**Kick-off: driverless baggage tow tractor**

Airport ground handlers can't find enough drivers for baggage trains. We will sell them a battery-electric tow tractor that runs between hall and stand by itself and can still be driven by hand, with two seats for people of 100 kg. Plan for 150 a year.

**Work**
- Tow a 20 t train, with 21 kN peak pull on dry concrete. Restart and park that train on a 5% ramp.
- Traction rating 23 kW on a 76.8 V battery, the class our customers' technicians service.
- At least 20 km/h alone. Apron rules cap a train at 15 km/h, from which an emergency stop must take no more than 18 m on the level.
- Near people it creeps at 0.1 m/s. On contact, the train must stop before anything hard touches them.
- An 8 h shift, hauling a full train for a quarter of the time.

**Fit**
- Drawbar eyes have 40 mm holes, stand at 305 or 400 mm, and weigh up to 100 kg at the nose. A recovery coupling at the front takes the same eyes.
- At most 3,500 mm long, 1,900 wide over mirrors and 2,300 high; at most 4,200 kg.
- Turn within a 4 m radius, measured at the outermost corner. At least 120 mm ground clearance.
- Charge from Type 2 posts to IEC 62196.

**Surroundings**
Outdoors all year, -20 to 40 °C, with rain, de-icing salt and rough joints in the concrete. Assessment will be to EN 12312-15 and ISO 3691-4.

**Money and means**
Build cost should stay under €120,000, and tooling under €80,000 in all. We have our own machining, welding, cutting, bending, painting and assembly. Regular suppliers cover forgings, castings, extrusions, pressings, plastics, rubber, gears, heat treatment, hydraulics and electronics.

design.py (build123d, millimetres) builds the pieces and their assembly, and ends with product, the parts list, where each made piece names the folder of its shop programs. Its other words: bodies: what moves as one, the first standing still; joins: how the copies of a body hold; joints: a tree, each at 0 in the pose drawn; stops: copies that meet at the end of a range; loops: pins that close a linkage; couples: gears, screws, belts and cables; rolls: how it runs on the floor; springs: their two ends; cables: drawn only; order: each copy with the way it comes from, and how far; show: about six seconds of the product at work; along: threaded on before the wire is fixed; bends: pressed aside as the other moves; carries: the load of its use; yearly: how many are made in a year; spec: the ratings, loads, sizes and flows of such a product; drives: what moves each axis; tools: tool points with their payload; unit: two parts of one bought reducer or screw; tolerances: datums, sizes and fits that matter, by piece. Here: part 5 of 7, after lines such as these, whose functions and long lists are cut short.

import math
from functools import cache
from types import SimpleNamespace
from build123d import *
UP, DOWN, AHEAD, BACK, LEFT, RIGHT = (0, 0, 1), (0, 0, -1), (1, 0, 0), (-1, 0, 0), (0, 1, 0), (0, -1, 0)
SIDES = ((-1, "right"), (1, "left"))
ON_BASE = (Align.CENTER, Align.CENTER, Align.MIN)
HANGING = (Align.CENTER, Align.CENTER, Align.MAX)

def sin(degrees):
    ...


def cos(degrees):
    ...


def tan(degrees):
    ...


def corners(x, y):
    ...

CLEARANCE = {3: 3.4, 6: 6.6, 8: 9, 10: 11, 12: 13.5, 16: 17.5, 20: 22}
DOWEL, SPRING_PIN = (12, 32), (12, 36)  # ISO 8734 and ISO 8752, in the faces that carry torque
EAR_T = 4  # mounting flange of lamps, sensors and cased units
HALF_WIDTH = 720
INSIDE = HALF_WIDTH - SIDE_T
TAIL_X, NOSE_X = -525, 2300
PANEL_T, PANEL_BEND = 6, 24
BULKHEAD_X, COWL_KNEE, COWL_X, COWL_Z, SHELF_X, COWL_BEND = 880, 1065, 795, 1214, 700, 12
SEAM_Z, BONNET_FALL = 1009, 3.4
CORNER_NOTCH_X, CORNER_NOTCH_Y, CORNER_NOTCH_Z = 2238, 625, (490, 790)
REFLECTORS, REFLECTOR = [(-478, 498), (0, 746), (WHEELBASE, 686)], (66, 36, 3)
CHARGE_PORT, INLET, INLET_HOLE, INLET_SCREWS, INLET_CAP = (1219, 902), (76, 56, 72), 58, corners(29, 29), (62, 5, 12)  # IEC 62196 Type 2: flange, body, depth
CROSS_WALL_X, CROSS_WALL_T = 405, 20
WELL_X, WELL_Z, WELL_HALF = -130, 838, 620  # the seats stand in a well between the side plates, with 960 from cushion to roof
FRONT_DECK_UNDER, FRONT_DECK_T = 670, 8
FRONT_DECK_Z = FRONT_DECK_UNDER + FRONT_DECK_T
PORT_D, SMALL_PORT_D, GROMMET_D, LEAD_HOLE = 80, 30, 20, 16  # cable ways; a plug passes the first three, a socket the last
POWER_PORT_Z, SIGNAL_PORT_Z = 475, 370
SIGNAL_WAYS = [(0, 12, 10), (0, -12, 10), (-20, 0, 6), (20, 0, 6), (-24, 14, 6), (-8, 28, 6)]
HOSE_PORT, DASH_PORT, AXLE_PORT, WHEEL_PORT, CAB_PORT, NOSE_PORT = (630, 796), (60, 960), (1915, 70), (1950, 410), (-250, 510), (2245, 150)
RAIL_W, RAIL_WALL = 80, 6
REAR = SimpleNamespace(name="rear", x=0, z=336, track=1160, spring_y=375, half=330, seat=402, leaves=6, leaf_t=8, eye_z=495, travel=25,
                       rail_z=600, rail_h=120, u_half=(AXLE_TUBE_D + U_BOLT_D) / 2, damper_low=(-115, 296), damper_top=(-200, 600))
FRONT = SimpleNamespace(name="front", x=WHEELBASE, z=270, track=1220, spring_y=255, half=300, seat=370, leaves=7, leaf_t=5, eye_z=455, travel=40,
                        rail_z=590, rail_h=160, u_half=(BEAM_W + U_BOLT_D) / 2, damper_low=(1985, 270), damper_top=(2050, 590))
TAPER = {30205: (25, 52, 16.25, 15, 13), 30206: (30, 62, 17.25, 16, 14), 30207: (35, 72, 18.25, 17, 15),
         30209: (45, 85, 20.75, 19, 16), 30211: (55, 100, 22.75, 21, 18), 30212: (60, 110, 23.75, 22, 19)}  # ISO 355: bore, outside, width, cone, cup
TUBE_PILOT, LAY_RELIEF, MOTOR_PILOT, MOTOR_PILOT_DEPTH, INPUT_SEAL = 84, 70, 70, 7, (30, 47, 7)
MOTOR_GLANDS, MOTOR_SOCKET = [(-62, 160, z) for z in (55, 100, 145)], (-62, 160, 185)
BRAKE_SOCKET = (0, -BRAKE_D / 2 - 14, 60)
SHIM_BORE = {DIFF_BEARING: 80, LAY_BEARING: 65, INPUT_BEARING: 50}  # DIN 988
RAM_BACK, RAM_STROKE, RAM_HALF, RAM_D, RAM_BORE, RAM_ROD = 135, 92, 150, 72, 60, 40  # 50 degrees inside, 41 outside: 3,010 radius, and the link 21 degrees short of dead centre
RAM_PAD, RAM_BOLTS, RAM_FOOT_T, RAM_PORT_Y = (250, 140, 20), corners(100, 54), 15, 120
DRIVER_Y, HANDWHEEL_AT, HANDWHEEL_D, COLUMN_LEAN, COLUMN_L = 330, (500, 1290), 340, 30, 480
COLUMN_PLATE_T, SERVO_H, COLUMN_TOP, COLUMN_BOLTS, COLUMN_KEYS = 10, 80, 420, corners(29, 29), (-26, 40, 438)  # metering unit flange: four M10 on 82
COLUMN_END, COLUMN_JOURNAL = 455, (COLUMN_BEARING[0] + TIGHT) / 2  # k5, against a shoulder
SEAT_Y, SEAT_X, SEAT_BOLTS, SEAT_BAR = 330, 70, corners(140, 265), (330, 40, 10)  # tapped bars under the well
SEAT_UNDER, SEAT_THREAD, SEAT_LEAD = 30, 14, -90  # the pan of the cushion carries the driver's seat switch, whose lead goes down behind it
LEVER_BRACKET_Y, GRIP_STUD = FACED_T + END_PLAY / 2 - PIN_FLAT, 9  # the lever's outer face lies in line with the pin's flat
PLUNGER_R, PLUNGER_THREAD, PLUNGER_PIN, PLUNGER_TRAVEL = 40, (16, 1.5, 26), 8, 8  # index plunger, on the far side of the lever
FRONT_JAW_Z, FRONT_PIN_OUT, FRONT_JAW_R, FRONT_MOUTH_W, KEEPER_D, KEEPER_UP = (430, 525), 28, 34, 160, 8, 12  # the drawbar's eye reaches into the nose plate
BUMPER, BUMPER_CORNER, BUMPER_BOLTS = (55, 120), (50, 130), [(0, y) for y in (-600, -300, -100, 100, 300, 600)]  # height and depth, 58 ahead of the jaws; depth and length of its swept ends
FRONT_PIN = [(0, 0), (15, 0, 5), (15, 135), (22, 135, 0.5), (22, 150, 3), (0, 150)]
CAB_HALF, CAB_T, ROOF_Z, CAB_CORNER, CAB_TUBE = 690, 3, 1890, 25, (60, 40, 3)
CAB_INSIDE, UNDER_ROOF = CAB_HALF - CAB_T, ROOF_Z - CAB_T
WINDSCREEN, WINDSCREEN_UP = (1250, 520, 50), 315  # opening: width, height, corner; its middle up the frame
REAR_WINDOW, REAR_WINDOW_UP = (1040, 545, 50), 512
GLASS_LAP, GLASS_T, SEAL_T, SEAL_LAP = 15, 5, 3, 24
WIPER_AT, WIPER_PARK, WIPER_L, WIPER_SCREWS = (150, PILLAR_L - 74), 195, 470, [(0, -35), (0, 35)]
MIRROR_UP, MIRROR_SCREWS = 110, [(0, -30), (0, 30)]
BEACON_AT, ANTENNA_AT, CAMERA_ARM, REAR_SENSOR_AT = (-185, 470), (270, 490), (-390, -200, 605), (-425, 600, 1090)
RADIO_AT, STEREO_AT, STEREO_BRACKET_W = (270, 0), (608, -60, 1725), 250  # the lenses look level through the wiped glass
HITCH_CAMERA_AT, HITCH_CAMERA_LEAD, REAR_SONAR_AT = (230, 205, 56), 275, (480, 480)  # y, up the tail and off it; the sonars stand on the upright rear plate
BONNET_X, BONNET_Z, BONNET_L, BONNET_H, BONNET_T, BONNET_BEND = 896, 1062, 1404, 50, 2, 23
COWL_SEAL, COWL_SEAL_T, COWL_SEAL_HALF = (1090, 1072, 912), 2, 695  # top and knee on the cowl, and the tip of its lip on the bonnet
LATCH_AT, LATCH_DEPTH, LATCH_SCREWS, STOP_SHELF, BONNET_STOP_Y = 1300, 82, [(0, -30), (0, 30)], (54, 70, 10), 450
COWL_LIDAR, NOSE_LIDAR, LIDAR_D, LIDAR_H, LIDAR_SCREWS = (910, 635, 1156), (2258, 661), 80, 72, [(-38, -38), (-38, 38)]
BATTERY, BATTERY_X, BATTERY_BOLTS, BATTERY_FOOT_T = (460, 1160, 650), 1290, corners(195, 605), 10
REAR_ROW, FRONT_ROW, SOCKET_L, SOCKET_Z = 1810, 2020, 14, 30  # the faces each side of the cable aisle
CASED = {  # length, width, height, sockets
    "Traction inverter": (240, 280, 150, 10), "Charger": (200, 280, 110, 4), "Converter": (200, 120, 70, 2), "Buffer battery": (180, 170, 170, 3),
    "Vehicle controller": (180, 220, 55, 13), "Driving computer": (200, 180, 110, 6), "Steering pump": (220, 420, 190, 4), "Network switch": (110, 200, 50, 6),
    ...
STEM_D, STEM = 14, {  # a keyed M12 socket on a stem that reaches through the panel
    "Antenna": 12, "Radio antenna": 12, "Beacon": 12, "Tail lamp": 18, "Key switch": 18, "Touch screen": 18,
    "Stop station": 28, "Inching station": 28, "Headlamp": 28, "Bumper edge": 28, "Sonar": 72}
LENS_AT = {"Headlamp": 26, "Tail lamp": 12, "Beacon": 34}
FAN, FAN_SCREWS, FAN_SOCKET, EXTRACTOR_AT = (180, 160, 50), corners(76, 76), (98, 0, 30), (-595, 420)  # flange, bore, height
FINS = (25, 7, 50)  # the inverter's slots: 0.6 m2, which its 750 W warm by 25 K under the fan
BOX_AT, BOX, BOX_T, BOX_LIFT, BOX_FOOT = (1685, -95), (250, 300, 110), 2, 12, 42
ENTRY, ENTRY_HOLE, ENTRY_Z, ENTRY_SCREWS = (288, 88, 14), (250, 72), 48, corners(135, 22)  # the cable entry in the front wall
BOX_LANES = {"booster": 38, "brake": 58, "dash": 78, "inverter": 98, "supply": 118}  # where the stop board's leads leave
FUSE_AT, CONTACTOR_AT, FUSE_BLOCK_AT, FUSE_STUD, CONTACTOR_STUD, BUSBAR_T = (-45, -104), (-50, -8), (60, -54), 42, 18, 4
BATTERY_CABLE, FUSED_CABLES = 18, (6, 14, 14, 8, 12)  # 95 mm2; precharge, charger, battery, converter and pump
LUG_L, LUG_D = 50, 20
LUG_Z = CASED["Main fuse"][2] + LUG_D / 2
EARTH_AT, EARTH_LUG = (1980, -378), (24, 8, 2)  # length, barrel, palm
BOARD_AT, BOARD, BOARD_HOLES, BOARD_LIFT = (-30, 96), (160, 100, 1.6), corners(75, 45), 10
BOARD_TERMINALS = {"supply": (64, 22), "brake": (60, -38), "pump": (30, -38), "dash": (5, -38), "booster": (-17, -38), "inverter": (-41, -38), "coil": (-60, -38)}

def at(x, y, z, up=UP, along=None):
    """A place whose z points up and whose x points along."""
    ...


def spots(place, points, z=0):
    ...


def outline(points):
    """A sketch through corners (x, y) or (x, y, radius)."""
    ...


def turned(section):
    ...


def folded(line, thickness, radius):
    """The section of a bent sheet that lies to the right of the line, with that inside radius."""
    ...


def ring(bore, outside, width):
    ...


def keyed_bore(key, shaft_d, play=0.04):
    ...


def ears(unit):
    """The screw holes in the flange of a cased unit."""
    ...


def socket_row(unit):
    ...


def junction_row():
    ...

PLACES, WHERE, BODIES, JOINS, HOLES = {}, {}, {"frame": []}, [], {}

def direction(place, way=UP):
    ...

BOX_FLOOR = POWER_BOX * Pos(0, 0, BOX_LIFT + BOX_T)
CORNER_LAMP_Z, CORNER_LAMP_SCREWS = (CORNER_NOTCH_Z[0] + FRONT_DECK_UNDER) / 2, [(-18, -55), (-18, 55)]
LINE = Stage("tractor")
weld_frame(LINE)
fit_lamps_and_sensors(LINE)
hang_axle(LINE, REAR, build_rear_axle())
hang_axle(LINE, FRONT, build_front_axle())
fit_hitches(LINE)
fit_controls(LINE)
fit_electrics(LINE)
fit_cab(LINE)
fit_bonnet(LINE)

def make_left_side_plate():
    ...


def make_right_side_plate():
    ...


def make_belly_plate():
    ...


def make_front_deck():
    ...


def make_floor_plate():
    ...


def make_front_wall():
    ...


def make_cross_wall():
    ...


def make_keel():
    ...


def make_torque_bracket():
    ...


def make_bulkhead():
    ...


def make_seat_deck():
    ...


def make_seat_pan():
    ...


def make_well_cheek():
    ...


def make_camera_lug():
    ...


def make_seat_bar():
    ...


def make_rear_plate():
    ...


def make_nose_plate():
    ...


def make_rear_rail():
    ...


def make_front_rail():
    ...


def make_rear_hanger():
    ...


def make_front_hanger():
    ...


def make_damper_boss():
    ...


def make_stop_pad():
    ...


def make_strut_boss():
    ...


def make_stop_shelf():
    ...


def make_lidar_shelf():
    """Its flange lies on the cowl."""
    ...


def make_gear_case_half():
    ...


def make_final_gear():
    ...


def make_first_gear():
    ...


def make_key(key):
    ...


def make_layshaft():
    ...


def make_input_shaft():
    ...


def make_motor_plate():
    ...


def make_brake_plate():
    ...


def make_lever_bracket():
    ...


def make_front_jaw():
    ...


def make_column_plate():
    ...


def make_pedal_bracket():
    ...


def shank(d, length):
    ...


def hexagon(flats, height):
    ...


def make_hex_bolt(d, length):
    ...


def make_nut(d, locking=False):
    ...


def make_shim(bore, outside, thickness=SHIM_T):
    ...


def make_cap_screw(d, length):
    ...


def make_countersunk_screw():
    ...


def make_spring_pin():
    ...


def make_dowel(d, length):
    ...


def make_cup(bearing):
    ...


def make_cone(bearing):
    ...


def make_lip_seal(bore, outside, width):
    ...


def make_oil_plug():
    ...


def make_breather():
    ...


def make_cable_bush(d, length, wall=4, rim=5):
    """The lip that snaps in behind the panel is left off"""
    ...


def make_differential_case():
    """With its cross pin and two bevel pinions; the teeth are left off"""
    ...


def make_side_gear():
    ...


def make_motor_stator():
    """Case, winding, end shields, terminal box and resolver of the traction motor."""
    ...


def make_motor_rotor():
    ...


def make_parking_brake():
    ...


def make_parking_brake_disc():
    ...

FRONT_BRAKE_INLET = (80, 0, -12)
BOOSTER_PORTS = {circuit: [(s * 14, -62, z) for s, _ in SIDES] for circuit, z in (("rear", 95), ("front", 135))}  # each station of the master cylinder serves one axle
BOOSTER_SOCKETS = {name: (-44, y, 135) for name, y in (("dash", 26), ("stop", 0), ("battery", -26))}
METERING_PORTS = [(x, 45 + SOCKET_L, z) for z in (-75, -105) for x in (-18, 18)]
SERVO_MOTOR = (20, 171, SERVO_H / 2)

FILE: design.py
SERVO_SOCKETS = [(SERVO_MOTOR[0] + way * 14, SERVO_MOTOR[1] + SOCKET_L, SERVO_MOTOR[2]) for way in (-1, 1)]  # one for each winding


@cache
def make_steering_servo():
    with BuildPart() as part:
        with BuildSketch():
            RectangleRounded(110, 110, 20)
        extrude(amount=SERVO_H)
        with Locations(at(*SERVO_MOTOR, RIGHT)):
            add(turned([(0, 0), (32, 0, 4), (32, 121), (0, 121)]))
        with Locations(*[at(*place, RIGHT) for place in SERVO_SOCKETS]):
            Cylinder(9, SOCKET_L, align=ON_BASE)
        add(turned([(0, 0), (22.04, 0), (22.04, 29.9), (33, 29.9), (33, 50.1), (22.04, 50.1), (22.04, SERVO_H), (0, SERVO_H)]), mode=Mode.SUBTRACT)
        with Locations(*COLUMN_BOLTS):
            Hole(CLEARANCE[10] / 2)
    return part.part


@cache
def make_servo_output():
    with BuildPart() as part:
        add(turned([(0, 1), (22, 1), (22, 30), (32, 30), (32, 50), (22, 50), (22, SERVO_H - 1), (0, SERVO_H - 1)]))
        extrude(keyed_bore("column", 25), SERVO_H, mode=Mode.SUBTRACT)
    return part.part


@cache
def make_handwheel():
    r, hub = HANDWHEEL_D / 2 - 15, COLUMN_END + 7
    with BuildPart() as part:
        add(turned([(0, COLUMN_TOP + 2), (24, COLUMN_TOP + 2), (42, hub - 16), (42, hub, 4), (0, hub)]))
        with BuildSketch(Plane.XZ), Locations((r, COLUMN_L)):
            RectangleRounded(30, 30, 13)
        revolve(axis=Axis.Z)
        with PolarLocations(0, 3, 60), Locations(at(30, 0, hub - 13, (r - 30, 0, COLUMN_L - hub + 13), LEFT)):
            Box(30, 12, r - 28, align=ON_BASE)
        with Locations((r * cos(35), r * sin(35), COLUMN_L + 4)):
            add(turned([(0, 0), (8, 0), (8, 20), (22, 30), (22, 48, 9), (0, 48)]))
        extrude(keyed_bore("wheel", 20), COLUMN_END, mode=Mode.SUBTRACT)
        Cylinder(CLEARANCE[8] / 2, hub, align=ON_BASE, mode=Mode.SUBTRACT)
    return part.part


@cache
def make_lever_grip():
    return turned([(0, -GRIP_STUD), (5, -GRIP_STUD, 0.6), (5, 0), (10, 0), (10, 12), (14, 40), (13, 100, 4), (0, 100)])


@cache
def make_plunger_body():
    with BuildPart() as part:
        add([hexagon(19, 8), shank(PLUNGER_THREAD[0], PLUNGER_THREAD[2])])
        Hole(PLUNGER_PIN / 2 + 0.03)
    return part.part


@cache
def make_plunger_pin():
    r, tip = PLUNGER_PIN / 2, -PLUNGER_THREAD[2] - PLUNGER_TRAVEL
    return turned([(0, tip), (r, tip, 0.6), (r, 8.3), (9.6, 8.3), (9.6, 18), (15.5, 25), (15.5, 37.3, 6), (0, 37.3)])


@cache
def make_keeper_pin():
    """With its sprung ball and pull ring."""
    r, grip = KEEPER_D / 2, 2 * FRONT_PIN[1][0]
    with BuildPart() as part:
        add(turned([(0, -grip - 8.5), (r, -grip - 8.5, 1.2), (r, 0), (6, 0), (6, 2.5), (r, 2.5), (r, 11.5, 0.8), (0, 11.5)]))
        with Locations((0, r - 0.85, -grip - 1.3)):
            Sphere(1.5)
        with Locations(at(0, 0, 20, LEFT)):
            Torus(11.6, 0.9)
    return part.part


@cache
def make_seat():
    with BuildPart() as part:
        with BuildSketch(Plane.XZ):
            add(outline([(-185, SEAT_UNDER, 25), (190, SEAT_UNDER, 25), (195, 92, 30), (-35, 88, 50), (-100, 340, 400), (-140, 600, 32), (-215, 600, 32)]))
        extrude(amount=240, both=True)
        fillet([e for f in part.faces().filter_by(Axis.Y) for e in f.edges()], 20)
        with BuildSketch(), GridLocations(2 * SEAT_BOLTS[-1][0], 0, 2, 1):
            RectangleRounded(40, 2 * SEAT_BOLTS[-1][1] + 30, 10)
        extrude(amount=EAR_T)
        with GridLocations(0, 340, 1, 2):
            Box(340, 40, 36, align=ON_BASE)
        with Locations(*SEAT_BOLTS):
            Hole(CLEARANCE[8] / 2, EAR_T)
        with Locations(*spots(Pos(0, 0, SEAT_UNDER), ears("Seat switch"))):
            Cylinder(6 / 2, SEAT_THREAD, align=ON_BASE, mode=Mode.SUBTRACT)
    return part.part


@cache
def make_bonnet_latch():
    with BuildPart() as part:
        with BuildSketch():
            SlotOverall(80, 36, rotation=90)
        extrude(amount=-10)
        Cylinder(17, LATCH_DEPTH - 0.2, align=HANGING)
        Hole(10.04)
        with Locations((0, 0, 0)):
            Hole(13, 4.1)
        with Locations(*LATCH_SCREWS):
            Hole(6 / 2)
    return part.part


@cache
def make_latch_tongue():
    with BuildPart() as part:
        add(turned([(0, BONNET_T), (10, BONNET_T), (10, -0.2), (12.8, -0.2), (12.8, -4), (10, -4), (10, -LATCH_DEPTH), (0, -LATCH_DEPTH)]))
        with BuildSketch(Plane.XY.offset(-LATCH_DEPTH)):
            SlotCenterPoint((22, 0), (44, 0), 24)
        extrude(amount=-5)
        Box(8, 8, 16, mode=Mode.SUBTRACT)
    return part.part


# ================================================================ bought electrics
def flange(length, width, holes):
    with BuildPart() as part:
        with BuildSketch():
            RectangleRounded(length, width, 8)
            with Locations(*holes):
                Circle(CLEARANCE[6] / 2, mode=Mode.SUBTRACT)
        extrude(amount=EAR_T)
    return part.part


def stem(unit):
    return turned([(0, -STEM[unit]), (STEM_D / 2, -STEM[unit], 0.5), (STEM_D / 2, 0), (0, 0)])


@cache
def make_cased(unit, fins=0, height=None):
    """A sealed unit on its mounting flange, with a row of sockets on its +x face and cooling fins on top."""
    length, width, full, _ = CASED[unit]
    with BuildPart() as part:
        with BuildSketch():
            RectangleRounded(length, width, 8)
        extrude(amount=height or full)
        chamfer(part.edges().group_by(Axis.Z)[-1], 2)
        add(flange(length, width + 40, ears(unit)))
        if unit in STEM:
            add(stem(unit))
        if fins:
            with Locations((0, 0, full)), GridLocations(0, (width - 24) / fins, 1, fins):
                Box(length + 2, 9, 24, align=HANGING, mode=Mode.SUBTRACT)
        for x, y, z in socket_row(unit):
            with Locations(at(x - 1, y, z, AHEAD)):
                Cylinder(min(14, 0.4 * width / CASED[unit][3], z - EAR_T), SOCKET_L + 1, align=ON_BASE)
    return part.part


@cache
def make_traction_inverter():
    """Its fan stands on four tapped bosses among the fins."""
    (length, width, height, _), (count, gap, depth) = CASED["Traction inverter"], FINS
    with BuildPart() as part:
        add(make_cased("Traction inverter"))
        with Locations((0, 0, height)):
            with GridLocations(0, (width - 20) / count, 1, count):
                Box(length + 2, gap, depth, align=HANGING, mode=Mode.SUBTRACT)
            with Locations(*FAN_SCREWS):
                Cylinder(8, depth, align=HANGING)
                Hole(6 / 2, 12)
    return part.part


@cache
def make_fan():
    side, bore, height = FAN
    with BuildPart() as part:
        add([flange(side, side, FAN_SCREWS), ring(bore, bore + 8, height)])
        Hole(bore / 2)
        Cylinder(34, height, align=ON_BASE)
        with BuildSketch(Plane.XY, Plane.XY.offset(height - 2)):
            for r in range(bore // 2 - 8, 36, -8):
                Circle(r + 1)
                Circle(r - 1, mode=Mode.SUBTRACT)
            with PolarLocations(bore / 4, 4, 45):
                Rectangle(bore / 2 + 4, 4)
        extrude(amount=2)
        with PolarLocations(54, 5), Locations((0, 0, height / 2)):
            Box(44, 40, 2, rotation=(35, 0, 0))
        with Locations(at(*FAN_SOCKET, BACK)):
            Cylinder(STEM_D / 2, SOCKET_L + 1, align=ON_BASE)
    return part.part


@cache
def make_cable_entry():
    """A split frame whose inserts seal and grip each cable."""
    ways = [(FUSE_AT[1], LUG_Z, BATTERY_CABLE), (CONTACTOR_AT[1], LUG_Z, BATTERY_CABLE), *((y, LUG_Z, 8 if name == "supply" else 6) for name, y in BOX_LANES.items()),
            *((FUSE_BLOCK_AT[1] + y, z, d) for (_, y, z), d in zip(socket_row("Fuse block"), FUSED_CABLES))]
    with BuildPart() as part:
        add(flange(*ENTRY[:2], ENTRY_SCREWS))
        with BuildSketch():
            RectangleRounded(ENTRY_HOLE[0] + 4, ENTRY[1], 6)
        extrude(amount=ENTRY[2])
        for y, z, d in ways:
            with Locations((y, z - ENTRY_Z)):
                Hole(d / 2 + 0.1)
    return part.part


@cache
def make_bumper_edge():
    """Foam round a switching strip, on an aluminium rail."""
    (height, depth), (end, sweep_l) = BUMPER, BUMPER_CORNER
    half = [(0, HALF_WIDTH), (end, HALF_WIDTH, 15), (depth, HALF_WIDTH - sweep_l, 150)]
    with BuildPart() as part:
        with BuildSketch(Plane.ZY.offset(-height / 2)):
            add(outline(half + [(z, -y, *radius) for z, y, *radius in half[::-1]]))
        extrude(amount=height)
        fillet([edge for face in part.faces().filter_by(Axis.X) for edge in face.edges() if edge.center().Z > 1], 8)
        add(stem("Bumper edge"))
        with Locations(*BUMPER_BOLTS):
            Cylinder(8 / 2, 18, align=ON_BASE, mode=Mode.SUBTRACT)
    return part.part


INLET_SOCKET, INLET_MOUTH = (0, -25, 12 - INLET[2]), (52, 40)


@cache
def make_charge_socket():
    (side, body, depth), (mouth, deep) = INLET, INLET_MOUTH
    with BuildPart() as part:
        add(flange(side, side, INLET_SCREWS))
        Cylinder(body / 2, depth - 24, align=HANGING)
        Box(40, 24, depth, align=HANGING)
        with Locations(at(*INLET_SOCKET, LEFT)):
            Cylinder(9, SOCKET_L, align=ON_BASE)
        with Locations((0, 0, EAR_T)):
            Hole(mouth / 2, deep)
        with Locations((0, 0, EAR_T - deep)):
            Cylinder(20, deep - INLET_CAP[2] - 2, align=ON_BASE)
    return part.part


@cache
def make_charge_cap():
    (d, thickness, deep), r = INLET_CAP, INLET_MOUTH[0] / 2
    return turned([(0, EAR_T - deep), (r, EAR_T - deep, 1), (r, EAR_T), (d / 2, EAR_T), (d / 2, EAR_T + thickness, 2), (0, EAR_T + thickness)])


@cache
def make_cowl_seal():
    on_cowl = lambda z: (COWL_X + (BULKHEAD_X - COWL_X) * (COWL_Z - z) / (COWL_Z - COWL_KNEE), z)
    top, knee, tip = COWL_SEAL
    with BuildPart() as part:
        with BuildSketch(Plane.XZ):
            add(folded([(tip, BONNET_Z - (tip - BONNET_X) * tan(BONNET_FALL) - 0.3), on_cowl(knee), on_cowl(top)], COWL_SEAL_T, 4))
        extrude(amount=COWL_SEAL_HALF, both=True)
    return part.part


def with_posts(unit, points, d, height):
    with BuildPart() as part:
        add(make_cased(unit))
        with Locations(*[(x, y, CASED[unit][2]) for x, y, *_ in points]):
            Cylinder(d / 2, height, align=ON_BASE)
    return part.part


@cache
def make_junction_box():
    return with_posts("Junction box", junction_row(), 18, SOCKET_L)


def with_studs(unit, reach):
    """Two M8 terminals; ribs keep the cable lug from turning."""
    with BuildPart() as part:
        add(with_posts(unit, [(-reach, 0), (reach, 0)], 8, 16))
        with Locations((reach + 2, 0, CASED[unit][2])), GridLocations(0, LUG_D + 4.4, 1, 2):
            Box(20, 4, BUSBAR_T, align=ON_BASE)
    return part.part


@cache
def make_main_fuse():
    return with_studs("Main fuse", FUSE_STUD)


@cache
def make_contactor():
    return with_studs("Contactor", CONTACTOR_STUD)


@cache
def make_cable_lug():
    with BuildPart() as part:
        with BuildSketch():
            SlotCenterPoint((10, 0), (20, 0), LUG_D)
            Circle(8.4 / 2, mode=Mode.SUBTRACT)
        extrude(amount=BUSBAR_T)
        with Locations(at(16, 0, LUG_D / 2 + 0.2, AHEAD)):
            Cylinder(LUG_D / 2, LUG_L - 16, align=ON_BASE)
    return part.part


@cache
def make_earth_lug():
    length, barrel, palm = EARTH_LUG
    with BuildPart() as part:
        with BuildSketch():
            SlotCenterPoint((5, 0), (10, 0), 12)
            Circle(6.4 / 2, mode=Mode.SUBTRACT)
        extrude(amount=palm)
        with Locations(at(10, 0, barrel / 2 + 0.2, AHEAD)):
            Cylinder(barrel / 2, length - 10, align=ON_BASE)
    return part.part


@cache
def make_inching_station():
    return with_posts("Inching station", [(0, -24), (0, 24)], 30, 8)


@cache
def make_key_switch():
    return with_posts("Key switch", [(0, 0)], 24, 10)


@cache
def make_sonar():
    return with_posts("Sonar", [(0, 0)], 26, 4)


@cache
def make_stop_button():
    top = CASED["Stop station"][2]
    return turned([(0, top), (11, top), (11, top + 14), (20, top + 14, 1), (20, top + 26, 6), (0, top + 26)])


def lens(unit, base):
    length, width, height, _ = CASED[unit]
    with BuildPart() as part:
        with BuildSketch(Plane.XY.offset(base)):
            RectangleRounded(length - 10, width - 10, 10)
        extrude(amount=height - base)
        fillet(part.edges().group_by(Axis.Z)[-1], 5)
    return part.part


@cache
def make_headlamp_lens():
    return lens("Headlamp", LENS_AT["Headlamp"])


@cache
def make_tail_lamp_lens():
    return lens("Tail lamp", LENS_AT["Tail lamp"])


def round_unit(unit, height):
    d = CASED[unit][0]
    with BuildPart() as part:
        Cylinder(d / 2, height, align=ON_BASE)
        fillet(part.edges().sort_by(Axis.Z)[-1], 30 if unit == "Antenna" else 2)
        add([flange(30, d + 40, ears(unit)), stem(unit)])
    return part.part


@cache
def make_beacon():
    return round_unit("Beacon", LENS_AT["Beacon"])


@cache
def make_antenna():
    return round_unit("Antenna", CASED["Antenna"][2])


@cache
def make_radio_antenna():
    return round_unit("Radio antenna", CASED["Radio antenna"][2])


@cache
def make_beacon_lens():
    with BuildPart() as part:
        with Locations((0, 0, LENS_AT["Beacon"])):
            Cone(52, 46, CASED["Beacon"][2] - LENS_AT["Beacon"], align=ON_BASE)
        fillet(part.edges().sort_by(Axis.Z)[-1], 28)
    return part.part


LIDAR_SOCKET = (-LIDAR_D / 2 - 12, 0, 20)


@cache
def make_lidar():
    r = LIDAR_D / 2
    with BuildPart() as part:
        add(turned([(0, 0), (r, 0), (r, 26), (r - 2, 28), (r - 2, 56), (r, 58), (r, LIDAR_H, 4), (0, LIDAR_H)]))
        with BuildSketch():
            for x, y in LIDAR_SCREWS:
                SlotCenterPoint((0.6 * x, 0.6 * y), (x, y), 18)
            with Locations(*LIDAR_SCREWS):
                Circle(CLEARANCE[6] / 2, mode=Mode.SUBTRACT)
        extrude(amount=EAR_T)
        with Locations(at(*LIDAR_SOCKET, AHEAD)):
            Cylinder(8, 16, align=ON_BASE)
    return part.part


def with_lenses(unit, lenses):
    """A sensor that looks along +x, with its socket at the back."""
    length, _, height, _ = CASED[unit]
    with BuildPart() as part:
        add(make_cased(unit))
        with Locations(*[at(length / 2, y, height - 22, AHEAD) for y in lenses]):
            Cylinder(15, 8, align=ON_BASE)
        with Locations(at(-length / 2, 0, SOCKET_Z, BACK)):
            Cylinder(8, SOCKET_L, align=ON_BASE)
    return part.part


@cache
def make_camera():
    return with_lenses("Camera", [0])


@cache
def make_rear_camera():
    return with_lenses("Camera", [0])


@cache
def make_rear_sensor():
    return with_lenses("Rear sensor", [0])


@cache
def make_stereo_camera():
    return with_lenses("Stereo camera", [-70, 70])


@cache
def make_steering_pump():
    """Motor with its own inverter, gear pump, filter and tank on one base."""
    length, width, height, _ = CASED["Steering pump"]
    with BuildPart() as part:
        add(make_cased("Steering pump", height=60))
        with Locations(at(0, -width / 2, 112, LEFT)):
            add(turned([(0, 0), (72, 0, 10), (72, 180), (40, 180), (40, 250), (0, 250)]))
        with BuildSketch(Plane.XY.offset(58)), Locations((0, width / 2 - 88)):
            RectangleRounded(length - 20, 170, 25)
        extrude(amount=height - 58)
        with Locations((0, width / 2 - 88, height)):
            Cylinder(26, 16, align=ON_BASE)
    return part.part


BATTERY_PLUGS = [(x, -BATTERY[1] / 2 - 20, 570) for x in (-130, -70, -10, 50)]


@cache
def make_traction_battery():
    """Sealed steel case with lid, ribs, lifting eyes, plugs and service disconnect."""
    length, width, height = BATTERY
    with BuildPart() as part:
        with BuildSketch():
            RectangleRounded(length - 12, width - 12, 15)
        extrude(amount=height)
        for z, band in ((0, 40), (210, 30), (420, 30), (height - 30, 22)):
            with BuildSketch(Plane.XY.offset(z)):
                RectangleRounded(length, width, 20)
            extrude(amount=band)
        with Locations(*BATTERY_BOLTS):
            Box(70, 56, BATTERY_FOOT_T, align=ON_BASE)
            Hole(CLEARANCE[12] / 2, BATTERY_FOOT_T)
        with Locations(*[at(*plug, LEFT) for plug in BATTERY_PLUGS]):
            Cylinder(20, 30, align=ON_BASE)
        with Locations((0, -380, height)):
            Box(110, 70, 40, align=ON_BASE)
        with Locations(*[at(x, y, height + 14, AHEAD) for x, y in corners(160, 500)]):
            Torus(22, 7)
    return part.part


@cache
def make_accelerator():
    with BuildPart() as part:
        add(make_cased("Accelerator"))
        with Locations(at(-50, 0, 14, (-sin(50), 0, cos(50)), LEFT) * Rot(0, 0, -90)):
            Box(190, 64, 12, align=(Align.MIN, Align.CENTER, Align.MIN))
    return part.part


SCREEN_PANEL = at(-2, 0, 98, (-cos(30), 0, sin(30)), RIGHT)


@cache
def make_touch_screen():
    with BuildPart() as part:
        add(make_cased("Touch screen"))
        with Locations((12, 0, 0)):
            Cylinder(10, 84, align=ON_BASE)
        with BuildSketch(Plane(SCREEN_PANEL)):
            RectangleRounded(84, 60, 8)
        extrude(amount=-26)
        with BuildSketch(Plane(SCREEN_PANEL)), Locations((0, 4)):
            RectangleRounded(260, 164, 12)
        extrude(amount=14)
    return part.part


@cache
def make_screen_glass():
    with BuildPart() as part:
        with BuildSketch(Plane(SCREEN_PANEL).offset(14)), Locations((0, 4)):
            RectangleRounded(236, 140, 3)
        extrude(amount=2)
    return part.part


@cache
def make_corner_lamp():
    height, deep = FRONT_DECK_UNDER - CORNER_NOTCH_Z[0] - 16, NOSE_X - CORNER_NOTCH_X - 4
    with BuildPart() as part:
        with BuildSketch(Plane.XZ):
            add(outline([(2, EAR_T), (HALF_WIDTH - CORNER_NOTCH_Y, EAR_T, 35), (HALF_WIDTH - CORNER_NOTCH_Y, -deep), (2, -deep)]))
        extrude(amount=height / 2, both=True)
        with Locations((-10, 0, 0)):
            add(flange(44, 140, [(x + 10, y) for x, y in CORNER_LAMP_SCREWS]))
    return part.part


@cache
def make_reflector():
    with BuildPart() as part:
        with BuildSketch():
            RectangleRounded(*REFLECTOR[:2], 10)
        extrude(amount=REFLECTOR[2])
    return part.part


@cache
def make_mirror():
    with BuildPart() as part:
        add(flange(26, 80, MIRROR_SCREWS))
        with BuildLine(Plane.YZ):
            FilletPolyline((0, EAR_T), (0, 80), (130, 80), radius=35)
        with BuildSketch(Plane.XY.offset(EAR_T)):
            Circle(8)
        sweep()
        with BuildSketch(Plane.YZ), Locations((205, 85)):
            RectangleRounded(200, 120, 30)
        extrude(amount=18, both=True)
    return part.part


@cache
def make_wiper_motor():
    length, width, height, _ = CASED["Wiper motor"]
    with BuildPart() as part:
        with BuildSketch():
            RectangleRounded(length, width, 8)
        extrude(amount=height)
        with Locations(at(*socket_row("Wiper motor")[0], AHEAD)):
            Cylinder(14, SOCKET_L, align=ON_BASE)
        with Locations(*WIPER_SCREWS):
            Cylinder(6 / 2, 10, align=ON_BASE, mode=Mode.SUBTRACT)
        add(turned([(0, 0), (6.04, 0), (6.04, 19.9), (12, 19.9), (12, 30.1), (0, 30.1)]), mode=Mode.SUBTRACT)
    return part.part


@cache
def make_wiper_spindle():
    return turned([(0, -32), (6, -32, 1), (6, 20), (11.8, 20), (11.8, 30), (0, 30)])


@cache
def make_wiper_arm():
    glass = SEAL_T + GLASS_T + 0.2
    with BuildPart() as part:
        with Locations((0, 0, glass + 4)):
            Cylinder(12, 20, align=ON_BASE)
        with Locations((0, 0, glass + 14)):
            Box(0.7 * WIPER_L, 10, 6, align=(Align.MIN, Align.CENTER, Align.MIN))
        with Locations((WIPER_L, 0, glass)):
            Box(0.65 * WIPER_L, 7, 15, align=(Align.MAX, Align.CENTER, Align.MIN))
        Cylinder(6, 32 - CAB_T, align=ON_BASE, mode=Mode.SUBTRACT)
    return part.part


def window(opening, outer, thickness, frame=False):
    with BuildPart() as part:
        with BuildSketch():
            RectangleRounded(opening[0] + 2 * outer, opening[1] + 2 * outer, opening[2] + outer)
            if frame:
                RectangleRounded(opening[0] - 8, opening[1] - 8, opening[2] - 4, mode=Mode.SUBTRACT)
        extrude(amount=thickness)
    return part.part


@cache
def make_windscreen():
    return window(WINDSCREEN, GLASS_LAP, GLASS_T)


@cache
def make_rear_window():
    return window(REAR_WINDOW, GLASS_LAP, GLASS_T)


@cache
def make_windscreen_seal():
    return window(WINDSCREEN, SEAL_LAP, SEAL_T, True)


@cache
def make_rear_window_seal():
    return window(REAR_WINDOW, SEAL_LAP, SEAL_T, True)


# ================================================================ cables and hoses
# Each run is clipped to the panel beside it every 300 mm; the clips are left off
def X(value):
    return {0: value}


def Y(value):
    return {1: value}


def Z(value):
    return {2: value}


def end_on(copy, point, way=DOWN):
    """Where a lead leaves a copy, and which way."""
    body = next(name for name, copies in BODIES.items() if copy in copies)
    return body, (WHERE[copy] * Pos(point)).position, Vector(direction(WHERE[copy], way))


def socket(copy, k=0):
    unit = copy.rpartition("-")[0]
    if unit in STEM:
        return end_on(copy, (0, 0, -STEM[unit]))
    if unit == "Junction box":
        return end_on(copy, Vector(junction_row()[k]) + (0, 0, SOCKET_L), UP)
    return end_on(copy, Vector(socket_row(unit)[k]) + (SOCKET_L, 0, 0), AHEAD)


def back_socket(copy, unit):
    return end_on(copy, (-CASED[unit][0] / 2 - SOCKET_L, 0, SOCKET_Z), BACK)

def clipped(d, start, moves, end=None):
    """A run on one body, bent at four diameters. A move sets coordinates, or is a length along the lead's own way."""
    body, point, way = start
    points = [point]
    for move in moves:
        points.append(Vector([move.get(k, v) for k, v in enumerate(points[-1])]) if isinstance(move, dict) else points[-1] + way * move)
    if end:
        onto = end[1] + end[2] * (points[-1] - end[1]).dot(end[2])
        points += [onto, end[1]] if (onto - points[-1]).length > 0.5 else [end[1]]
    marks = [(point, way)]
    for a, b, c in zip(points, points[1:], points[2:]):
        before, after = (b - a).normalized(), (c - b).normalized()
        half = before.get_angle(after) / 2
        if half > 0.1:
            reach = min(4 * d * tan(half), (b - a).length * (0.95 if a is point else 0.48), (c - b).length * (0.95 if c is points[-1] else 0.48))
            crown = b + (after - before).normalized() * reach * (1 - cos(half)) / sin(half)
            marks += [(b - before * reach, before), (crown, (before + after).normalized()), (b + after * reach, after)]
    if moves:
        marks.append((points[-1], (points[-1] - points[-2]).normalized()))
    return [[body, [round(v, 2) for v in place], [round(v, 4) for v in heading]] for place, heading in marks]


CABLES = []
POWER, SIGNAL, EARTH, HOSE = "#e0661e plastic", "black plastic", "#8fae2a plastic", "black rubber"


def cable(d, finish, start, moves, end, last_moves=(), loop=None):
    """Between two bodies it hangs free from the last clip on one to the last clip on the other; a loop of slack stands so far off their middle."""
    if start[0] == end[0]:
        through = clipped(d, start, moves, end)
    else:
        near, far = clipped(d, start, moves), [[body, place, [-v for v in heading]] for body, place, heading in clipped(d, end, last_moves)[::-1]]
        a, b = Vector(near[-1][1]), Vector(far[0][1])
        through = near + ([[start[0], list((a + b) / 2 + loop), list((b - a).normalized())]] if loop else []) + far
    CABLES.append({"d": d, "finish": finish, "through": through})


INVERTER, PUMP, CONTROLLER, COMPUTER, SWITCH = "Traction inverter-1", "Steering pump-1", "Vehicle controller-1", "Driving computer-1", "Network switch-1"
NOSE_BOX, TAIL_BOX, DASH_BOX, ROOF_BOX = (f"Junction box-{k}" for k in (1, 2, 3, 4))
PAST_WALL = X(CROSS_WALL_X - 10)
LEAD_LOOP, HOSE_LOOP, HOSE_TUCK = 95, 115, 30  # the front sensor leads and brake hoses hang in loops, inboard of the tyres at full lock, with slack for the hanging axle
LEFT_WALL, RIGHT_WALL = Y(INSIDE - 14), Y(14 - INSIDE)  # what passes the battery keeps outboard of its feet, so that it unbolts and lifts straight out


def booster(name):
    return end_on("Brake booster-1", BOOSTER_SOCKETS[name], BACK)


def servo(winding):
    return end_on("Steering servo-1", SERVO_SOCKETS[winding], LEFT)


def lay_power():
    plug = lambda k: end_on("Traction battery-1", BATTERY_PLUGS[k], RIGHT)
    lug = lambda k: end_on(f"Cable lug-{k}", (LUG_L, 0, LUG_D / 2), AHEAD)
    fused, buffer = (lambda k: socket("Fuse block-1", k)), (lambda k: socket("Buffer battery-1", k))
    cable(BATTERY_CABLE, POWER, plug(0), [Y(-688), X(1930)], lug(1))
    cable(BATTERY_CABLE, POWER, plug(1), [Y(-668), X(1906)], socket(INVERTER, 5))
    cable(BATTERY_CABLE, POWER, lug(2), [X(1896)], socket(INVERTER, 6))
    for k, gland in enumerate(MOTOR_GLANDS):
        moves = [X(1890 + 18 * k), Y(-652 - 18 * k), X(1024 - 18 * k), Y(18 - 18 * k), Z(POWER_PORT_Z), PAST_WALL]
        cable(16, POWER, socket(INVERTER, k + 1), moves, end_on("Motor stator-1", MOTOR_GLANDS[2 - k], BACK))
    cable(8, SIGNAL, socket(INVERTER, 0), [X(1858), Z(760), RIGHT_WALL, X(960), Y(0), Z(POWER_PORT_Z + 22), X(370), X(320) | Y(130) | Z(560)], end_on("Motor stator-1", MOTOR_SOCKET, BACK))
    cable(FUSED_CABLES[0], POWER, fused(0), [X(1850)], socket(INVERTER, 9))
    cable(FUSED_CABLES[1], POWER, fused(1), [X(1950)], socket("Charger-1", 0))
    cable(FUSED_CABLES[2], POWER, plug(2), [Y(-650), X(1876), Y(fused(2)[1].Y)], fused(2))
    cable(FUSED_CABLES[3], POWER, fused(3), [X(1900), X(1970) | Y(-175) | Z(FRONT_DECK_Z + SOCKET_Z)], socket("Converter-1", 0))
    cable(FUSED_CABLES[4], POWER, fused(4), [X(1876)], socket(PUMP, 0))
    cable(12, POWER, end_on("Charge socket-1", INLET_SOCKET, RIGHT), [X(1330), X(1430) | Z(870), X(1958), Y(-555)], socket("Charger-1", 3))
    cable(6, SIGNAL, socket(CONTROLLER, 5), [X(1986), Z(905), Y(-415)], socket("Charger-1", 1))
    cable(6, EARTH, socket("Charger-1", 2), [X(EARTH_AT[0]), Y(-435) | Z(FRONT_DECK_Z + EARTH_LUG[1] / 2)], end_on("Earth lug-1", (EARTH_LUG[0], 0, EARTH_LUG[1] / 2), AHEAD))
    cable(12, SIGNAL, socket("Converter-1", 1), [X(1958), Z(805), Y(buffer(2)[1].Y)], buffer(2))
    cable(12, SIGNAL, buffer(0), [X(1958)], socket(CONTROLLER, 12))
    cable(10, SIGNAL, buffer(1), [X(1970), Z(778), RIGHT_WALL, X(booster("battery")[1].X), Y(-560), Z(booster("battery")[1].Z)], booster("battery"))
    cable(6, SIGNAL, plug(3), [Y(-620), Y(-646) | Z(856) | X(1380), X(1600), X(1700) | Z(890), X(1978), Y(socket(CONTROLLER, 9)[1].Y)], socket(CONTROLLER, 9))
    cable(6, SIGNAL, end_on("Fan-2", FAN_SOCKET, AHEAD), [X(1845), Y(socket(INVERTER, 7)[1].Y)], socket(INVERTER, 7))


def lay_stops():
    terminal = lambda name: end_on("Stop board-1", (*BOARD_TERMINALS[name], BOARD[2]), UP)
    floor, port_y, port_z = BOX_FLOOR.position.Z, *DASH_PORT
    leave = lambda name, x: [Z(floor + LUG_Z), X(terminal(name)[1].X + 50) | Y(BOX_AT[1] + BOX_LANES[name]), X(x)]
    cable(8, SIGNAL, terminal("supply"), [Z(floor + LUG_Z), X(1956), Y(socket(CONTROLLER, 8)[1].Y)], socket(CONTROLLER, 8))
    cable(4, SIGNAL, terminal("coil"), [Z(floor + 90)], end_on("Contactor-1", (0, 20, CASED["Contactor"][2]), UP))
    cable(4, SIGNAL, terminal("pump"), [Z(floor + 90)], end_on("Fuse block-1", (0, 62, CASED["Fuse block"][2]), UP))
    cable(6, SIGNAL, terminal("inverter"), [*leave("inverter", 1864), Z(875), Y(socket(INVERTER, 8)[1].Y)], socket(INVERTER, 8))
    cable(6, SIGNAL, terminal("booster"), [*leave("booster", 1854), Z(800), RIGHT_WALL, X(booster("stop")[1].X), Y(-600), Z(booster("stop")[1].Z)], booster("stop"))
    cable(6, SIGNAL, terminal("brake"), [*leave("brake", 1854), Z(810), RIGHT_WALL, X(1048), Y(0), Z(POWER_PORT_Z - 22), PAST_WALL],
          end_on("Parking brake-1", BRAKE_SOCKET, RIGHT), [X(170), Z(560)])
    cable(6, SIGNAL, terminal("dash"), [*leave("dash", 1854), Z(820), RIGHT_WALL, X(1030), Y(port_y - 20), Z(port_z - 16), X(800), Y(socket(DASH_BOX, 4)[1].Y)], socket(DASH_BOX, 4))


def lay_trunks():
    side, port_y, port_z = LEFT_WALL, *DASH_PORT
    cable(6, SIGNAL, socket(CONTROLLER, 7), [X(1915), Z(862), Y(socket(INVERTER, 4)[1].Y), X(1862)], socket(INVERTER, 4))
    cable(6, SIGNAL, socket(CONTROLLER, 6), [X(1940), X(1860) | Y(277.5) | Z(FRONT_DECK_Z + SOCKET_Z)], socket(PUMP, 1))
    cable(8, SIGNAL, socket(CONTROLLER, 0), [X(1972)], socket(COMPUTER, 5))
    cable(8, SIGNAL, socket(CONTROLLER, 10), [X(1968), Z(775), X(NOSE_PORT[0]) | Y(NOSE_PORT[1] - 5), Z(640), X(2165), Y(54)], socket(NOSE_BOX, 8))
    cable(14, SIGNAL, socket(CONTROLLER, 1), [X(1958), Z(845), side, X(990), Z(735), Y(port_y), Z(port_z), X(775)], socket(DASH_BOX, 10))
    cable(10, SIGNAL, socket(CONTROLLER, 2), [X(1956), Z(862), side, X(966), Z(SIGNAL_PORT_Z + 12), Y(0), X(255), Z(770), Y(460), X(-200), Y(socket(TAIL_BOX, 6)[1].Y)],
          socket(TAIL_BOX, 6))
    cable(10, SIGNAL, socket(COMPUTER, 1), [X(1974), Z(879), side, X(950), Z(SIGNAL_PORT_Z - 12), Y(0), X(238), Z(800), Y(CAB_PORT[1] - 5), X(CAB_PORT[0]), Z(1130),
                                            Y(655) | Z(1260), Z(1790), Y(400), X(-90) | Y(300) | Z(1857)], socket(ROOF_BOX, 0))
    cable(8, SIGNAL, socket(TAIL_BOX, 5), [Z(880), X(CAB_PORT[0] - 5), Y(-CAB_PORT[1] - 4), Z(1130), Y(-655) | Z(1260), Z(1790), Y(-400), X(-90) | Y(-300) | Z(1857)], socket(ROOF_BOX, 11))
    cable(7, SIGNAL, socket(COMPUTER, 0), [X(1940), Y(668), X(1040), Z(640), Y(120), Z(790), X(907) | Y(-100)], socket(SWITCH, 5))
    cable(6, SIGNAL, socket("Inertial unit-1"), [Z(750)], socket(SWITCH, 4))
    cable(6, SIGNAL, socket("Horn-1"), [Z(800), X(945), Z(port_z), Y(port_y - 20), X(795)], socket(DASH_BOX, 9))
    cable(6, SIGNAL, end_on("Fan-1", FAN_SOCKET, AHEAD), [Z(600), X(975), Y(-100), Z(port_z - 28), X(915), Y(port_y - 8), X(785), Y(socket(DASH_BOX, 3)[1].Y)], socket(DASH_BOX, 3))
    cable(10, SIGNAL, booster("dash"), [Y(port_y + 60), Y(port_y + 20) | Z(port_z) | X(960), X(755)], socket(DASH_BOX, 11))
    cable(10, SIGNAL, socket(CONTROLLER, 11), [X(1968), Z(920), X(1920) | Y(240), Y(660), Z(832), X(930), Y(port_y + 14), Z(port_z - 22), X(830), Y(570)], servo(1))
    across, up, _ = SIGNAL_WAYS[4]
    cable(6, SIGNAL, socket(SWITCH, 0), [Z(SIGNAL_PORT_Z + up), Y(across), X(365), Y(-280), X(238), Z(800), Y(6 - CAB_PORT[1]), X(CAB_PORT[0] + 4), Z(1130),
                                         Y(-640) | Z(1260), Z(1775), Y(-400), X(-60) | Y(-300) | Z(1835), X(RADIO_AT[0]) | Y(RADIO_AT[1])], socket("Radio antenna-1"))


def lay_cab():
    cable(10, SIGNAL, servo(0), [Y(560), Z(1102), Y(socket(DASH_BOX, 7)[1].Y)], socket(DASH_BOX, 7))
    cable(6, SIGNAL, socket("Accelerator-1"), [X(856), Z(860), X(765) | Y(socket(DASH_BOX, 8)[1].Y) | Z(900)], socket(DASH_BOX, 8))
    for copy, k, z in (("Touch screen-1", 1, 1120), ("Stop station-5", 0, 1090), ("Stop station-4", 6, 1150), ("Key switch-1", 5, 1170)):
        cable(6, SIGNAL, socket(copy), [Z(z), *([X(735)] if k == 5 else []), Y(socket(DASH_BOX, k)[1].Y)], socket(DASH_BOX, k))
    under_roof = Z(UNDER_ROOF - CAB_TUBE[0] / 2)
    cable(6, SIGNAL, socket("Beacon-1"), [under_roof, X(-60)], socket(ROOF_BOX, 1))
    cable(6, SIGNAL, back_socket("Rear camera-1", "Camera"), [X(CAMERA_ARM[1] + 40), under_roof, X(-45)], socket(ROOF_BOX, 2))
    cable(6, SIGNAL, socket("Antenna-1"), [under_roof], socket(ROOF_BOX, 10))
    cable(6, SIGNAL, socket("Antenna-2"), [under_roof], socket(ROOF_BOX, 3))
    cable(6, SIGNAL, back_socket("Stereo camera-1", "Stereo camera"), [30, X(480) | under_roof | Y(socket(ROOF_BOX, 8)[1].Y)], socket(ROOF_BOX, 8))
    cable(6, SIGNAL, socket("Wiper motor-1"), [45, X(490), X(400) | under_roof | Y(socket(ROOF_BOX, 4)[1].Y)], socket(ROOF_BOX, 4))
    cable(6, SIGNAL, back_socket("Rear sensor-1", "Rear sensor"), [X(CAB_PORT[0] - 40), X(CAB_PORT[0] - 2) | Y(CAB_PORT[1] + 6) | Z(1040), Z(900), X(-300), Y(400)], socket(TAIL_BOX, 0))


def lay_tail():
    way = lambda k: Y(socket(TAIL_BOX, k)[1].Y)
    for copy, k, moves in (("Tail lamp-1", 10, [45]), ("Tail lamp-2", 1, [45]), ("Stop station-3", 3, [50, Y(580) | X(-275)]),
                           ("Inching station-1", 4, [50, Y(560) | X(-275) | Z(830)]),
                           ("Sonar-2", 9, [X(-410), Z(700), X(-330) | Z(795)]), ("Sonar-4", 2, [X(-410), Z(700), X(-330) | Z(795)])):
        cable(6, SIGNAL, socket(copy), [*moves, way(k)], socket(TAIL_BOX, k))
    cable(6, SIGNAL, socket("Seat switch-1"), [X(SEAT_X + SEAT_LEAD), Z(WELL_Z - 24), X(WELL_X - 20), Z(880), way(11)], socket(TAIL_BOX, 11))
    (across, up, _), (_, hole, inward) = SIGNAL_WAYS[5], end_on("Grommet-3", (0, 0, 0))
    before, behind = hole - inward * HITCH_CAMERA_AT[2], hole + inward * 45
    cable(6, SIGNAL, back_socket("Camera-1", "Camera"), [X(before.X) | Z(before.Z), X(behind.X) | Z(behind.Z), X(-300), Y(-480), X(255), Y(-260), Z(SIGNAL_PORT_Z + up), X(350), Y(across),
                                                        X(socket(SWITCH, 3)[1].X)], socket(SWITCH, 3))


def lay_each_side():
    for k, (s, _) in enumerate(SIDES, 1):
        nose = lambda way: socket(NOSE_BOX, 11 - way if s > 0 else way)
        sensor_top, on_rail = (0, 0, 6 + SOCKET_L), Y(s * (FRONT.spring_y + RAIL_W / 2 + 10))
        cable(6, SIGNAL, socket(f"Sonar-{2 * k - 1}"), [X(2205), Z(405), Y(nose(0)[1].Y)], nose(0))
        cable(6, SIGNAL, end_on(f"Corner lamp-{k}", (2, 0, -48), BACK), [Y(s * 560), Z(500), Y(nose(1)[1].Y), X(2195)], nose(1))
        for unit, way, off, z, x in (("Headlamp", 2, 4.5, 605, 2200), ("Stop station", 4, -4.5, 622, 2185)):
            cable(6, SIGNAL, socket(f"{unit}-{k}"), [X(NOSE_PORT[0] + off), Y(s * (NOSE_PORT[1] + 4)), Z(z), X(x), Y(nose(way)[1].Y)], nose(way))
        cable(6, SIGNAL, end_on(f"Lidar-{2 * k - 1}", LIDAR_SOCKET, BACK), [20, X(2060), Z(875 + 5 * s), Y(socket(COMPUTER, 4 - k)[1].Y), X(1980)], socket(COMPUTER, 4 - k))
        lidar, (_, hole, inward) = end_on(f"Lidar-{2 * k}", LIDAR_SOCKET, BACK), end_on(f"Grommet-{k}", (0, 0, 0))
        before, behind = hole + inward * (lidar[1].Z - hole.Z) / inward.Z, hole + inward * (46 - 6 * s)
        cable(6, SIGNAL, lidar, [X(before.X), X(behind.X) | Z(behind.Z), Z(1070), Y(DASH_PORT[0] + 8 * s), Z(DASH_PORT[1] + 18), X(968 + 8 * s), Y(socket(SWITCH, k)[1].Y), Z(785)], socket(SWITCH, k))
        cable(6, SIGNAL, socket(CONTROLLER, 5 - k), [X(1936), Z(815 + 5 * s), X(WHEEL_PORT[0] + 5) | Y(s * WHEEL_PORT[1]), Z(615), on_rail, X(2000)],
              end_on(f"Steering angle sensor-{k}", sensor_top, UP), [Z(410), Y(s * 370), X(1930)], (LEAD_LOOP, 0, 0))
        cable(6, SIGNAL, socket(TAIL_BOX, 9 - k), [Z(750), Y(s * 440), X(250), Y(s * 300), Z(520)], end_on(f"Wheel speed sensor-{k}", sensor_top, UP), [Y(s * 385)])
        line = lambda circuit: end_on("Brake booster-1", BOOSTER_PORTS[circuit][2 - k], RIGHT)
        cable(6, HOSE, line("front"), [Z(735 - 5 * s), LEFT_WALL, X(WHEEL_PORT[0] - 5), Y(s * WHEEL_PORT[1]), Z(615), on_rail, X(1915)],
              end_on(f"Front brake-{k}", FRONT_BRAKE_INLET), [Y(s * 500), Z(385), X(1930)], (-HOSE_LOOP, -s * HOSE_TUCK, HOSE_TUCK))
        cable(6, HOSE, line("rear"), [Z(700), X(1000 - 20 * s) | Z(620), Z(SIGNAL_PORT_Z), Y(s * 20), PAST_WALL], end_on(f"Brake caliper-{k}", (-130, 0, -28)), [Y(s * REAR.spring_y), Z(235), X(150)])
    cable(6, SIGNAL, socket("Bumper edge-1"), [X(2195), Y(socket(NOSE_BOX, 3)[1].Y) | Z(480)], socket(NOSE_BOX, 3))


def lay_hoses():
    """The two to the cylinder hang in a U across the axle, which has slack for its whole travel and roll."""
    port = lambda k: end_on("Metering unit-1", METERING_PORTS[k], LEFT)
    past_battery = lambda lane: [Y(HOSE_PORT[0] + lane), X(970), X(1055) | Y(HOSE_PORT[0] + lane + 44)]
    for k, way, lane, x in ((2, 3, 0, 1885), (3, 2, -18, 1903)):
        cable(14, HOSE, port(k), [*past_battery(lane), X(x)], socket(PUMP, way))
    for (s, _), k, lane, frame_y, axle_y in zip(SIDES, (1, 0), (0, 18), (190, 165), (-RAM_PORT_Y, 25 - RAM_PORT_Y)):
        moves = [*past_battery(lane), X(AXLE_PORT[0] - 10 * s), Y(AXLE_PORT[1] - 10 * s), Z(620), Y(frame_y) | Z(525), X(1710 + 10 * s)]
        cable(14, HOSE, port(k), moves, end_on("Steering cylinder-1", (0, -RAM_D / 2 - SOCKET_L, s * RAM_PORT_Y), RIGHT), [Z(385), *([Y(axle_y)] if s > 0 else []), X(1710 + 10 * s)])


# Rails
#   76.8 V, 333 A rated and 500 A for seconds: battery, main fuse (355 A), busbar, contactor, traction inverter, in 95 mm2 for 150 C; the minus goes straight to the inverter.
#   76.8 V, 100 A: the battery's second outlet, then the two-pole fuse block to steering pump (63 A, through a relay), converter (25 A), charger (80 A)
#   and the inverter's key input (10 A), from which it precharges its capacitors before the contactor closes.
#   400 V, 16 A: charging inlet to charger; the frame is bonded to its earth by a lug on a screw of its own. No driving while it is plugged in.
#   24 V, 50 A: converter, buffer battery with fused outlets, vehicle controller; its fused outputs and CAN go by one trunk to each junction box, the roof's by way of the tail's.
# Drives and brakes
#   Traction motor: inverter, three phases of 70 mm2 for 150 C, 295 A rated and 1,050 A for seconds; resolver and winding sensor in a cable of their own.
#   Its magnets give 86 V at 15 km/h and 126 V at 22: the inverter weakens the field, and shorts the phases if the battery is ever cut off at speed.
#   Steering cylinder: pump with its own inverter, two hoses to the metering unit, two on to the cylinder.
#   Brake booster (21 A): a driver of its own, fed in 4 mm2 both from the dash box, with CAN, and straight from the buffer battery. One circuit serves each axle.
#   Column servo (17 A): a driver for each winding, one with 4 mm2 and CAN from the dash box, the other straight from the controller.
#   Parking brake (3.5 A), contactor coil (0.2 A) and pump relay (0.15 A): the stop board. Wiper (1.3 A): roof box. Fans (1.7 A each): inverter and dash box.
# Stops, category 1
#   Five buttons (both nose corners, the left rear corner, the dash's middle and its end in the right doorway) and the bumper edge lie in series in two loops,
#   through trunks and controller, that hold the stop board's relays. At once, two relays open the stop inputs of inverter and booster, each by a cable of its own:
#   the motor brakes into the battery, and the wheel brakes apply 17 kN, which stop 23.7 t from 15 km/h, the limit with a train, in 6 s.
#   If the booster's switches don't report pressure in both circuits within 0.5 s, a third relay lets the parking brake close there and then, with 16 kN.
#   At standstill, and after 8 s whatever the controller does, two more open the contactor and safe torque off, close the parking brake, and cut pump and servo.
#   Near an obstacle the lidars hold the speed to 0.1 m/s. With the strip's switching travel the train then stops in 23, or in 36 on the booster alone;
#   the bumper gives 58 before the jaws touch, and 38 at its ends.
# Sensors and lamps
#   Controller: both steering angle sensors, the CAN of battery and charger. Computer: nose lidars, the roof's data trunk.
#   Switch and router: cowl lidars, inertial unit, hitch camera, radio antenna. Dash box: accelerator, key switch, screen, horn.
#   Nose box: headlamps, corner lamps, sonars, bumper edge, stop buttons. Tail box: wheel speed sensors, tail lamps, sonars, inching station, radar, seat switch.
#   Driven by hand, the accelerator acts only while the seat switch is closed; if the driver gets up, the tractor brakes and parks.
#   Roof box: cameras, satellite antennas, beacon.
lay_power()
lay_stops()
lay_trunks()
lay_cab()
lay_tail()
lay_each_side()
lay_hoses()


if __name__ == "__main__":
    assembly = Compound(children=[
        PLACES["Belly plate"][0] * make_belly_plate(),  # Belly plate-1
        PLACES["Bulkhead"][0] * make_bulkhead(),  # Bulkhead-1
        PLACES["Front wall"][0] * make_front_wall(),  # Front wall-1
        PLACES["Floor plate"][0] * make_floor_plate(),  # Floor plate-1
        PLACES["Cross wall"][0] * make_cross_wall(),  # Cross wall-1
        *[place * make_rear_rail() for place in PLACES["Rear rail"]],  # Rear rail
        *[place * make_front_rail() for place in PLACES["Front rail"]],  # Front rail
        PLACES["Rear plate"][0] * make_rear_plate(),  # Rear plate-1
        PLACES["Nose plate"][0] * make_nose_plate(),  # Nose plate-1
        PLACES["Keel"][0] * make_keel(),  # Keel-1
        *[place * make_torque_bracket() for place in PLACES["Torque bracket"]],  # Torque bracket
        *[place * make_rear_hanger() for place in PLACES["Rear hanger"]],  # Rear hanger
        *[place * make_damper_boss() for place in PLACES["Damper boss"]],  # Damper boss
        *[place * make_stop_pad() for place in PLACES["Stop pad"]],  # Stop pad
        *[place * make_front_hanger() for place in PLACES["Front hanger"]],  # Front hanger
        PLACES["Seat deck"][0] * make_seat_deck(),  # Seat deck-1
        PLACES["Seat pan"][0] * make_seat_pan(),  # Seat pan-1
        *[place * make_well_cheek() for place in PLACES["Well cheek"]],  # Well cheek
        *[place * make_seat_bar() for place in PLACES["Seat bar"]],  # Seat bar
        PLACES["Front deck"][0] * make_front_deck(),  # Front deck-1
        PLACES["Camera lug"][0] * make_camera_lug(),  # Camera lug-1
        *[place * make_stop_shelf() for place in PLACES["Stop shelf"]],  # Stop shelf
        *[place * make_front_jaw() for place in PLACES["Front jaw"]],  # Front jaw
        PLACES["Column plate"][0] * make_column_plate(),  # Column plate-1
        PLACES["Pedal bracket"][0] * make_pedal_bracket(),  # Pedal bracket-1
        *[place * make_lidar_shelf() for place in PLACES["Lidar shelf"]],  # Lidar shelf
        PLACES["Lever bracket"][0] * make_lever_bracket(),  # Lever bracket-1
        PLACES["Right side plate"][0] * make_right_side_plate(),  # Right side plate-1
        *[place * make_strut_boss() for place in PLACES["Strut boss"]],  # Strut boss
        PLACES["Left side plate"][0] * make_left_side_plate(),  # Left side plate-1
        *[place * make_junction_box() for place in PLACES["Junction box"]],  # Junction box
        *[place * make_cap_screw(6, 10) for place in PLACES["Screw M6x10"]],  # Screw M6x10
        PLACES["Bumper edge"][0] * make_bumper_edge(),  # Bumper edge-1
        *[place * make_hex_bolt(8, 35) for place in PLACES["Bolt M8x35"]],  # Bolt M8x35
        *[place * make_cased("Headlamp", height=LENS_AT["Headlamp"]) for place in PLACES["Headlamp"]],  # Headlamp
        *[place * make_headlamp_lens() for place in PLACES["Headlamp lens"]],  # Headlamp lens
        *[place * make_sonar() for place in PLACES["Sonar"]],  # Sonar
        *[place * make_corner_lamp() for place in PLACES["Corner lamp"]],  # Corner lamp
        *[place * make_lidar() for place in PLACES["Lidar"]],  # Lidar
        *[place * make_cased("Tail lamp", height=LENS_AT["Tail lamp"]) for place in PLACES["Tail lamp"]],  # Tail lamp
        *[place * make_tail_lamp_lens() for place in PLACES["Tail lamp lens"]],  # Tail lamp lens
        *[place * make_cable_bush(GROMMET_D, PANEL_T, wall=6.25, rim=3) for place in PLACES["Grommet"]],  # Grommet
        *[place * make_reflector() for place in PLACES["Reflector"]],  # Reflector
        PLACES["Charge socket"][0] * make_charge_socket(),  # Charge socket-1
        PLACES["Charge cap"][0] * make_charge_cap(),  # Charge cap-1
        *[place * make_cased("Stop station") for place in PLACES["Stop station"]],  # Stop station
        *[place * make_stop_button() for place in PLACES["Stop button"]],  # Stop button
        PLACES["Inching station"][0] * make_inching_station(),  # Inching station-1
        PLACES["Camera"][0] * make_camera(),  # Camera-1
        *[place * make_gear_case_half() for place in PLACES["Gear case half"]],  # Gear case half
        *[place * make_shim(SHIM_BORE[30211], TAPER[30211][1]) for place in PLACES["Shim 30211"]],  # Shim 30211
        *[place * make_cup(30211) for place in PLACES["Cup 30211"]],  # Cup 30211
        *[place * make_cone(30211) for place in PLACES["Cone 30211"]],  # Cone 30211
        *[place * make_shim(SHIM_BORE[30209], TAPER[30209][1]) for place in PLACES["Shim 30209"]],  # Shim 30209
        *[place * make_cup(30209) for place in PLACES["Cup 30209"]],  # Cup 30209
        *[place * make_cone(30209) for place in PLACES["Cone 30209"]],  # Cone 30209
        *[place * make_shim(SHIM_BORE[30206], TAPER[30206][1]) for place in PLACES["Shim 30206"]],  # Shim 30206
        *[place * make_cup(30206) for place in PLACES["Cup 30206"]],  # Cup 30206
        *[place * make_cone(30206) for place in PLACES["Cone 30206"]],  # Cone 30206
        PLACES["Differential case"][0] * make_differential_case(),  # Differential case-1
        *[place * make_side_gear() for place in PLACES["Side gear"]],  # Side gear
        PLACES["Final gear"][0] * make_final_gear(),  # Final gear-1
        *[place * make_spring_pin() for place in PLACES["Spring pin"]],  # Spring pin
        *[place * make_hex_bolt(12, 40) for place in PLACES["Bolt M12x40"]],  # Bolt M12x40
        PLACES["Layshaft"][0] * make_layshaft(),  # Layshaft-1
        PLACES["Key 14x9x45"][0] * make_key("lay"),  # Key 14x9x45-1
        PLACES["First gear"][0] * make_first_gear(),  # First gear-1
        PLACES["Input shaft"][0] * make_input_shaft(),  # Input shaft-1
        *[place * make_dowel(10, 24) for place in PLACES["Dowel 10x24"]],  # Dowel 10x24
        *[place * make_hex_bolt(10, 45) for place in PLACES["Bolt M10x45"]],  # Bolt M10x45
        *[place * make_nut(10, locking=True) for place in PLACES["Lock nut M10"]],  # Lock nut M10
        *[place * make_lip_seal(*INPUT_SEAL) for place in PLACES["Input seal"]],  # Input seal
        *[place * make_oil_plug() for place in PLACES["Oil plug"]],  # Oil plug
        *[place * make_dowel(*DOWEL) for place in PLACES["Hardened dowel"]],  # Hardened dowel
        PLACES["Breather"][0] * make_breather(),  # Breather-1
        PLACES["Motor plate"][0] * make_motor_plate(),  # Motor plate-1
        *[place * make_countersunk_screw() for place in PLACES["Countersunk M10x30"]],  # Countersunk M10x30
        PLACES["Brake plate"][0] * make_brake_plate(),  # Brake plate-1
        PLACES["Motor stator"][0] * make_motor_stator(),  # Motor stator-1
        PLACES["Motor rotor"][0] * make_motor_rotor(),  # Motor rotor-1
        *[place * make_hex_bolt(12, 30) for place in PLACES["Bolt M12x30"]],  # Bolt M12x30
        PLACES["Parking brake"][0] * make_parking_brake(),  # Parking brake-1
        PLACES["Parking brake disc"][0] * make_parking_brake_disc(),  # Parking brake disc-1
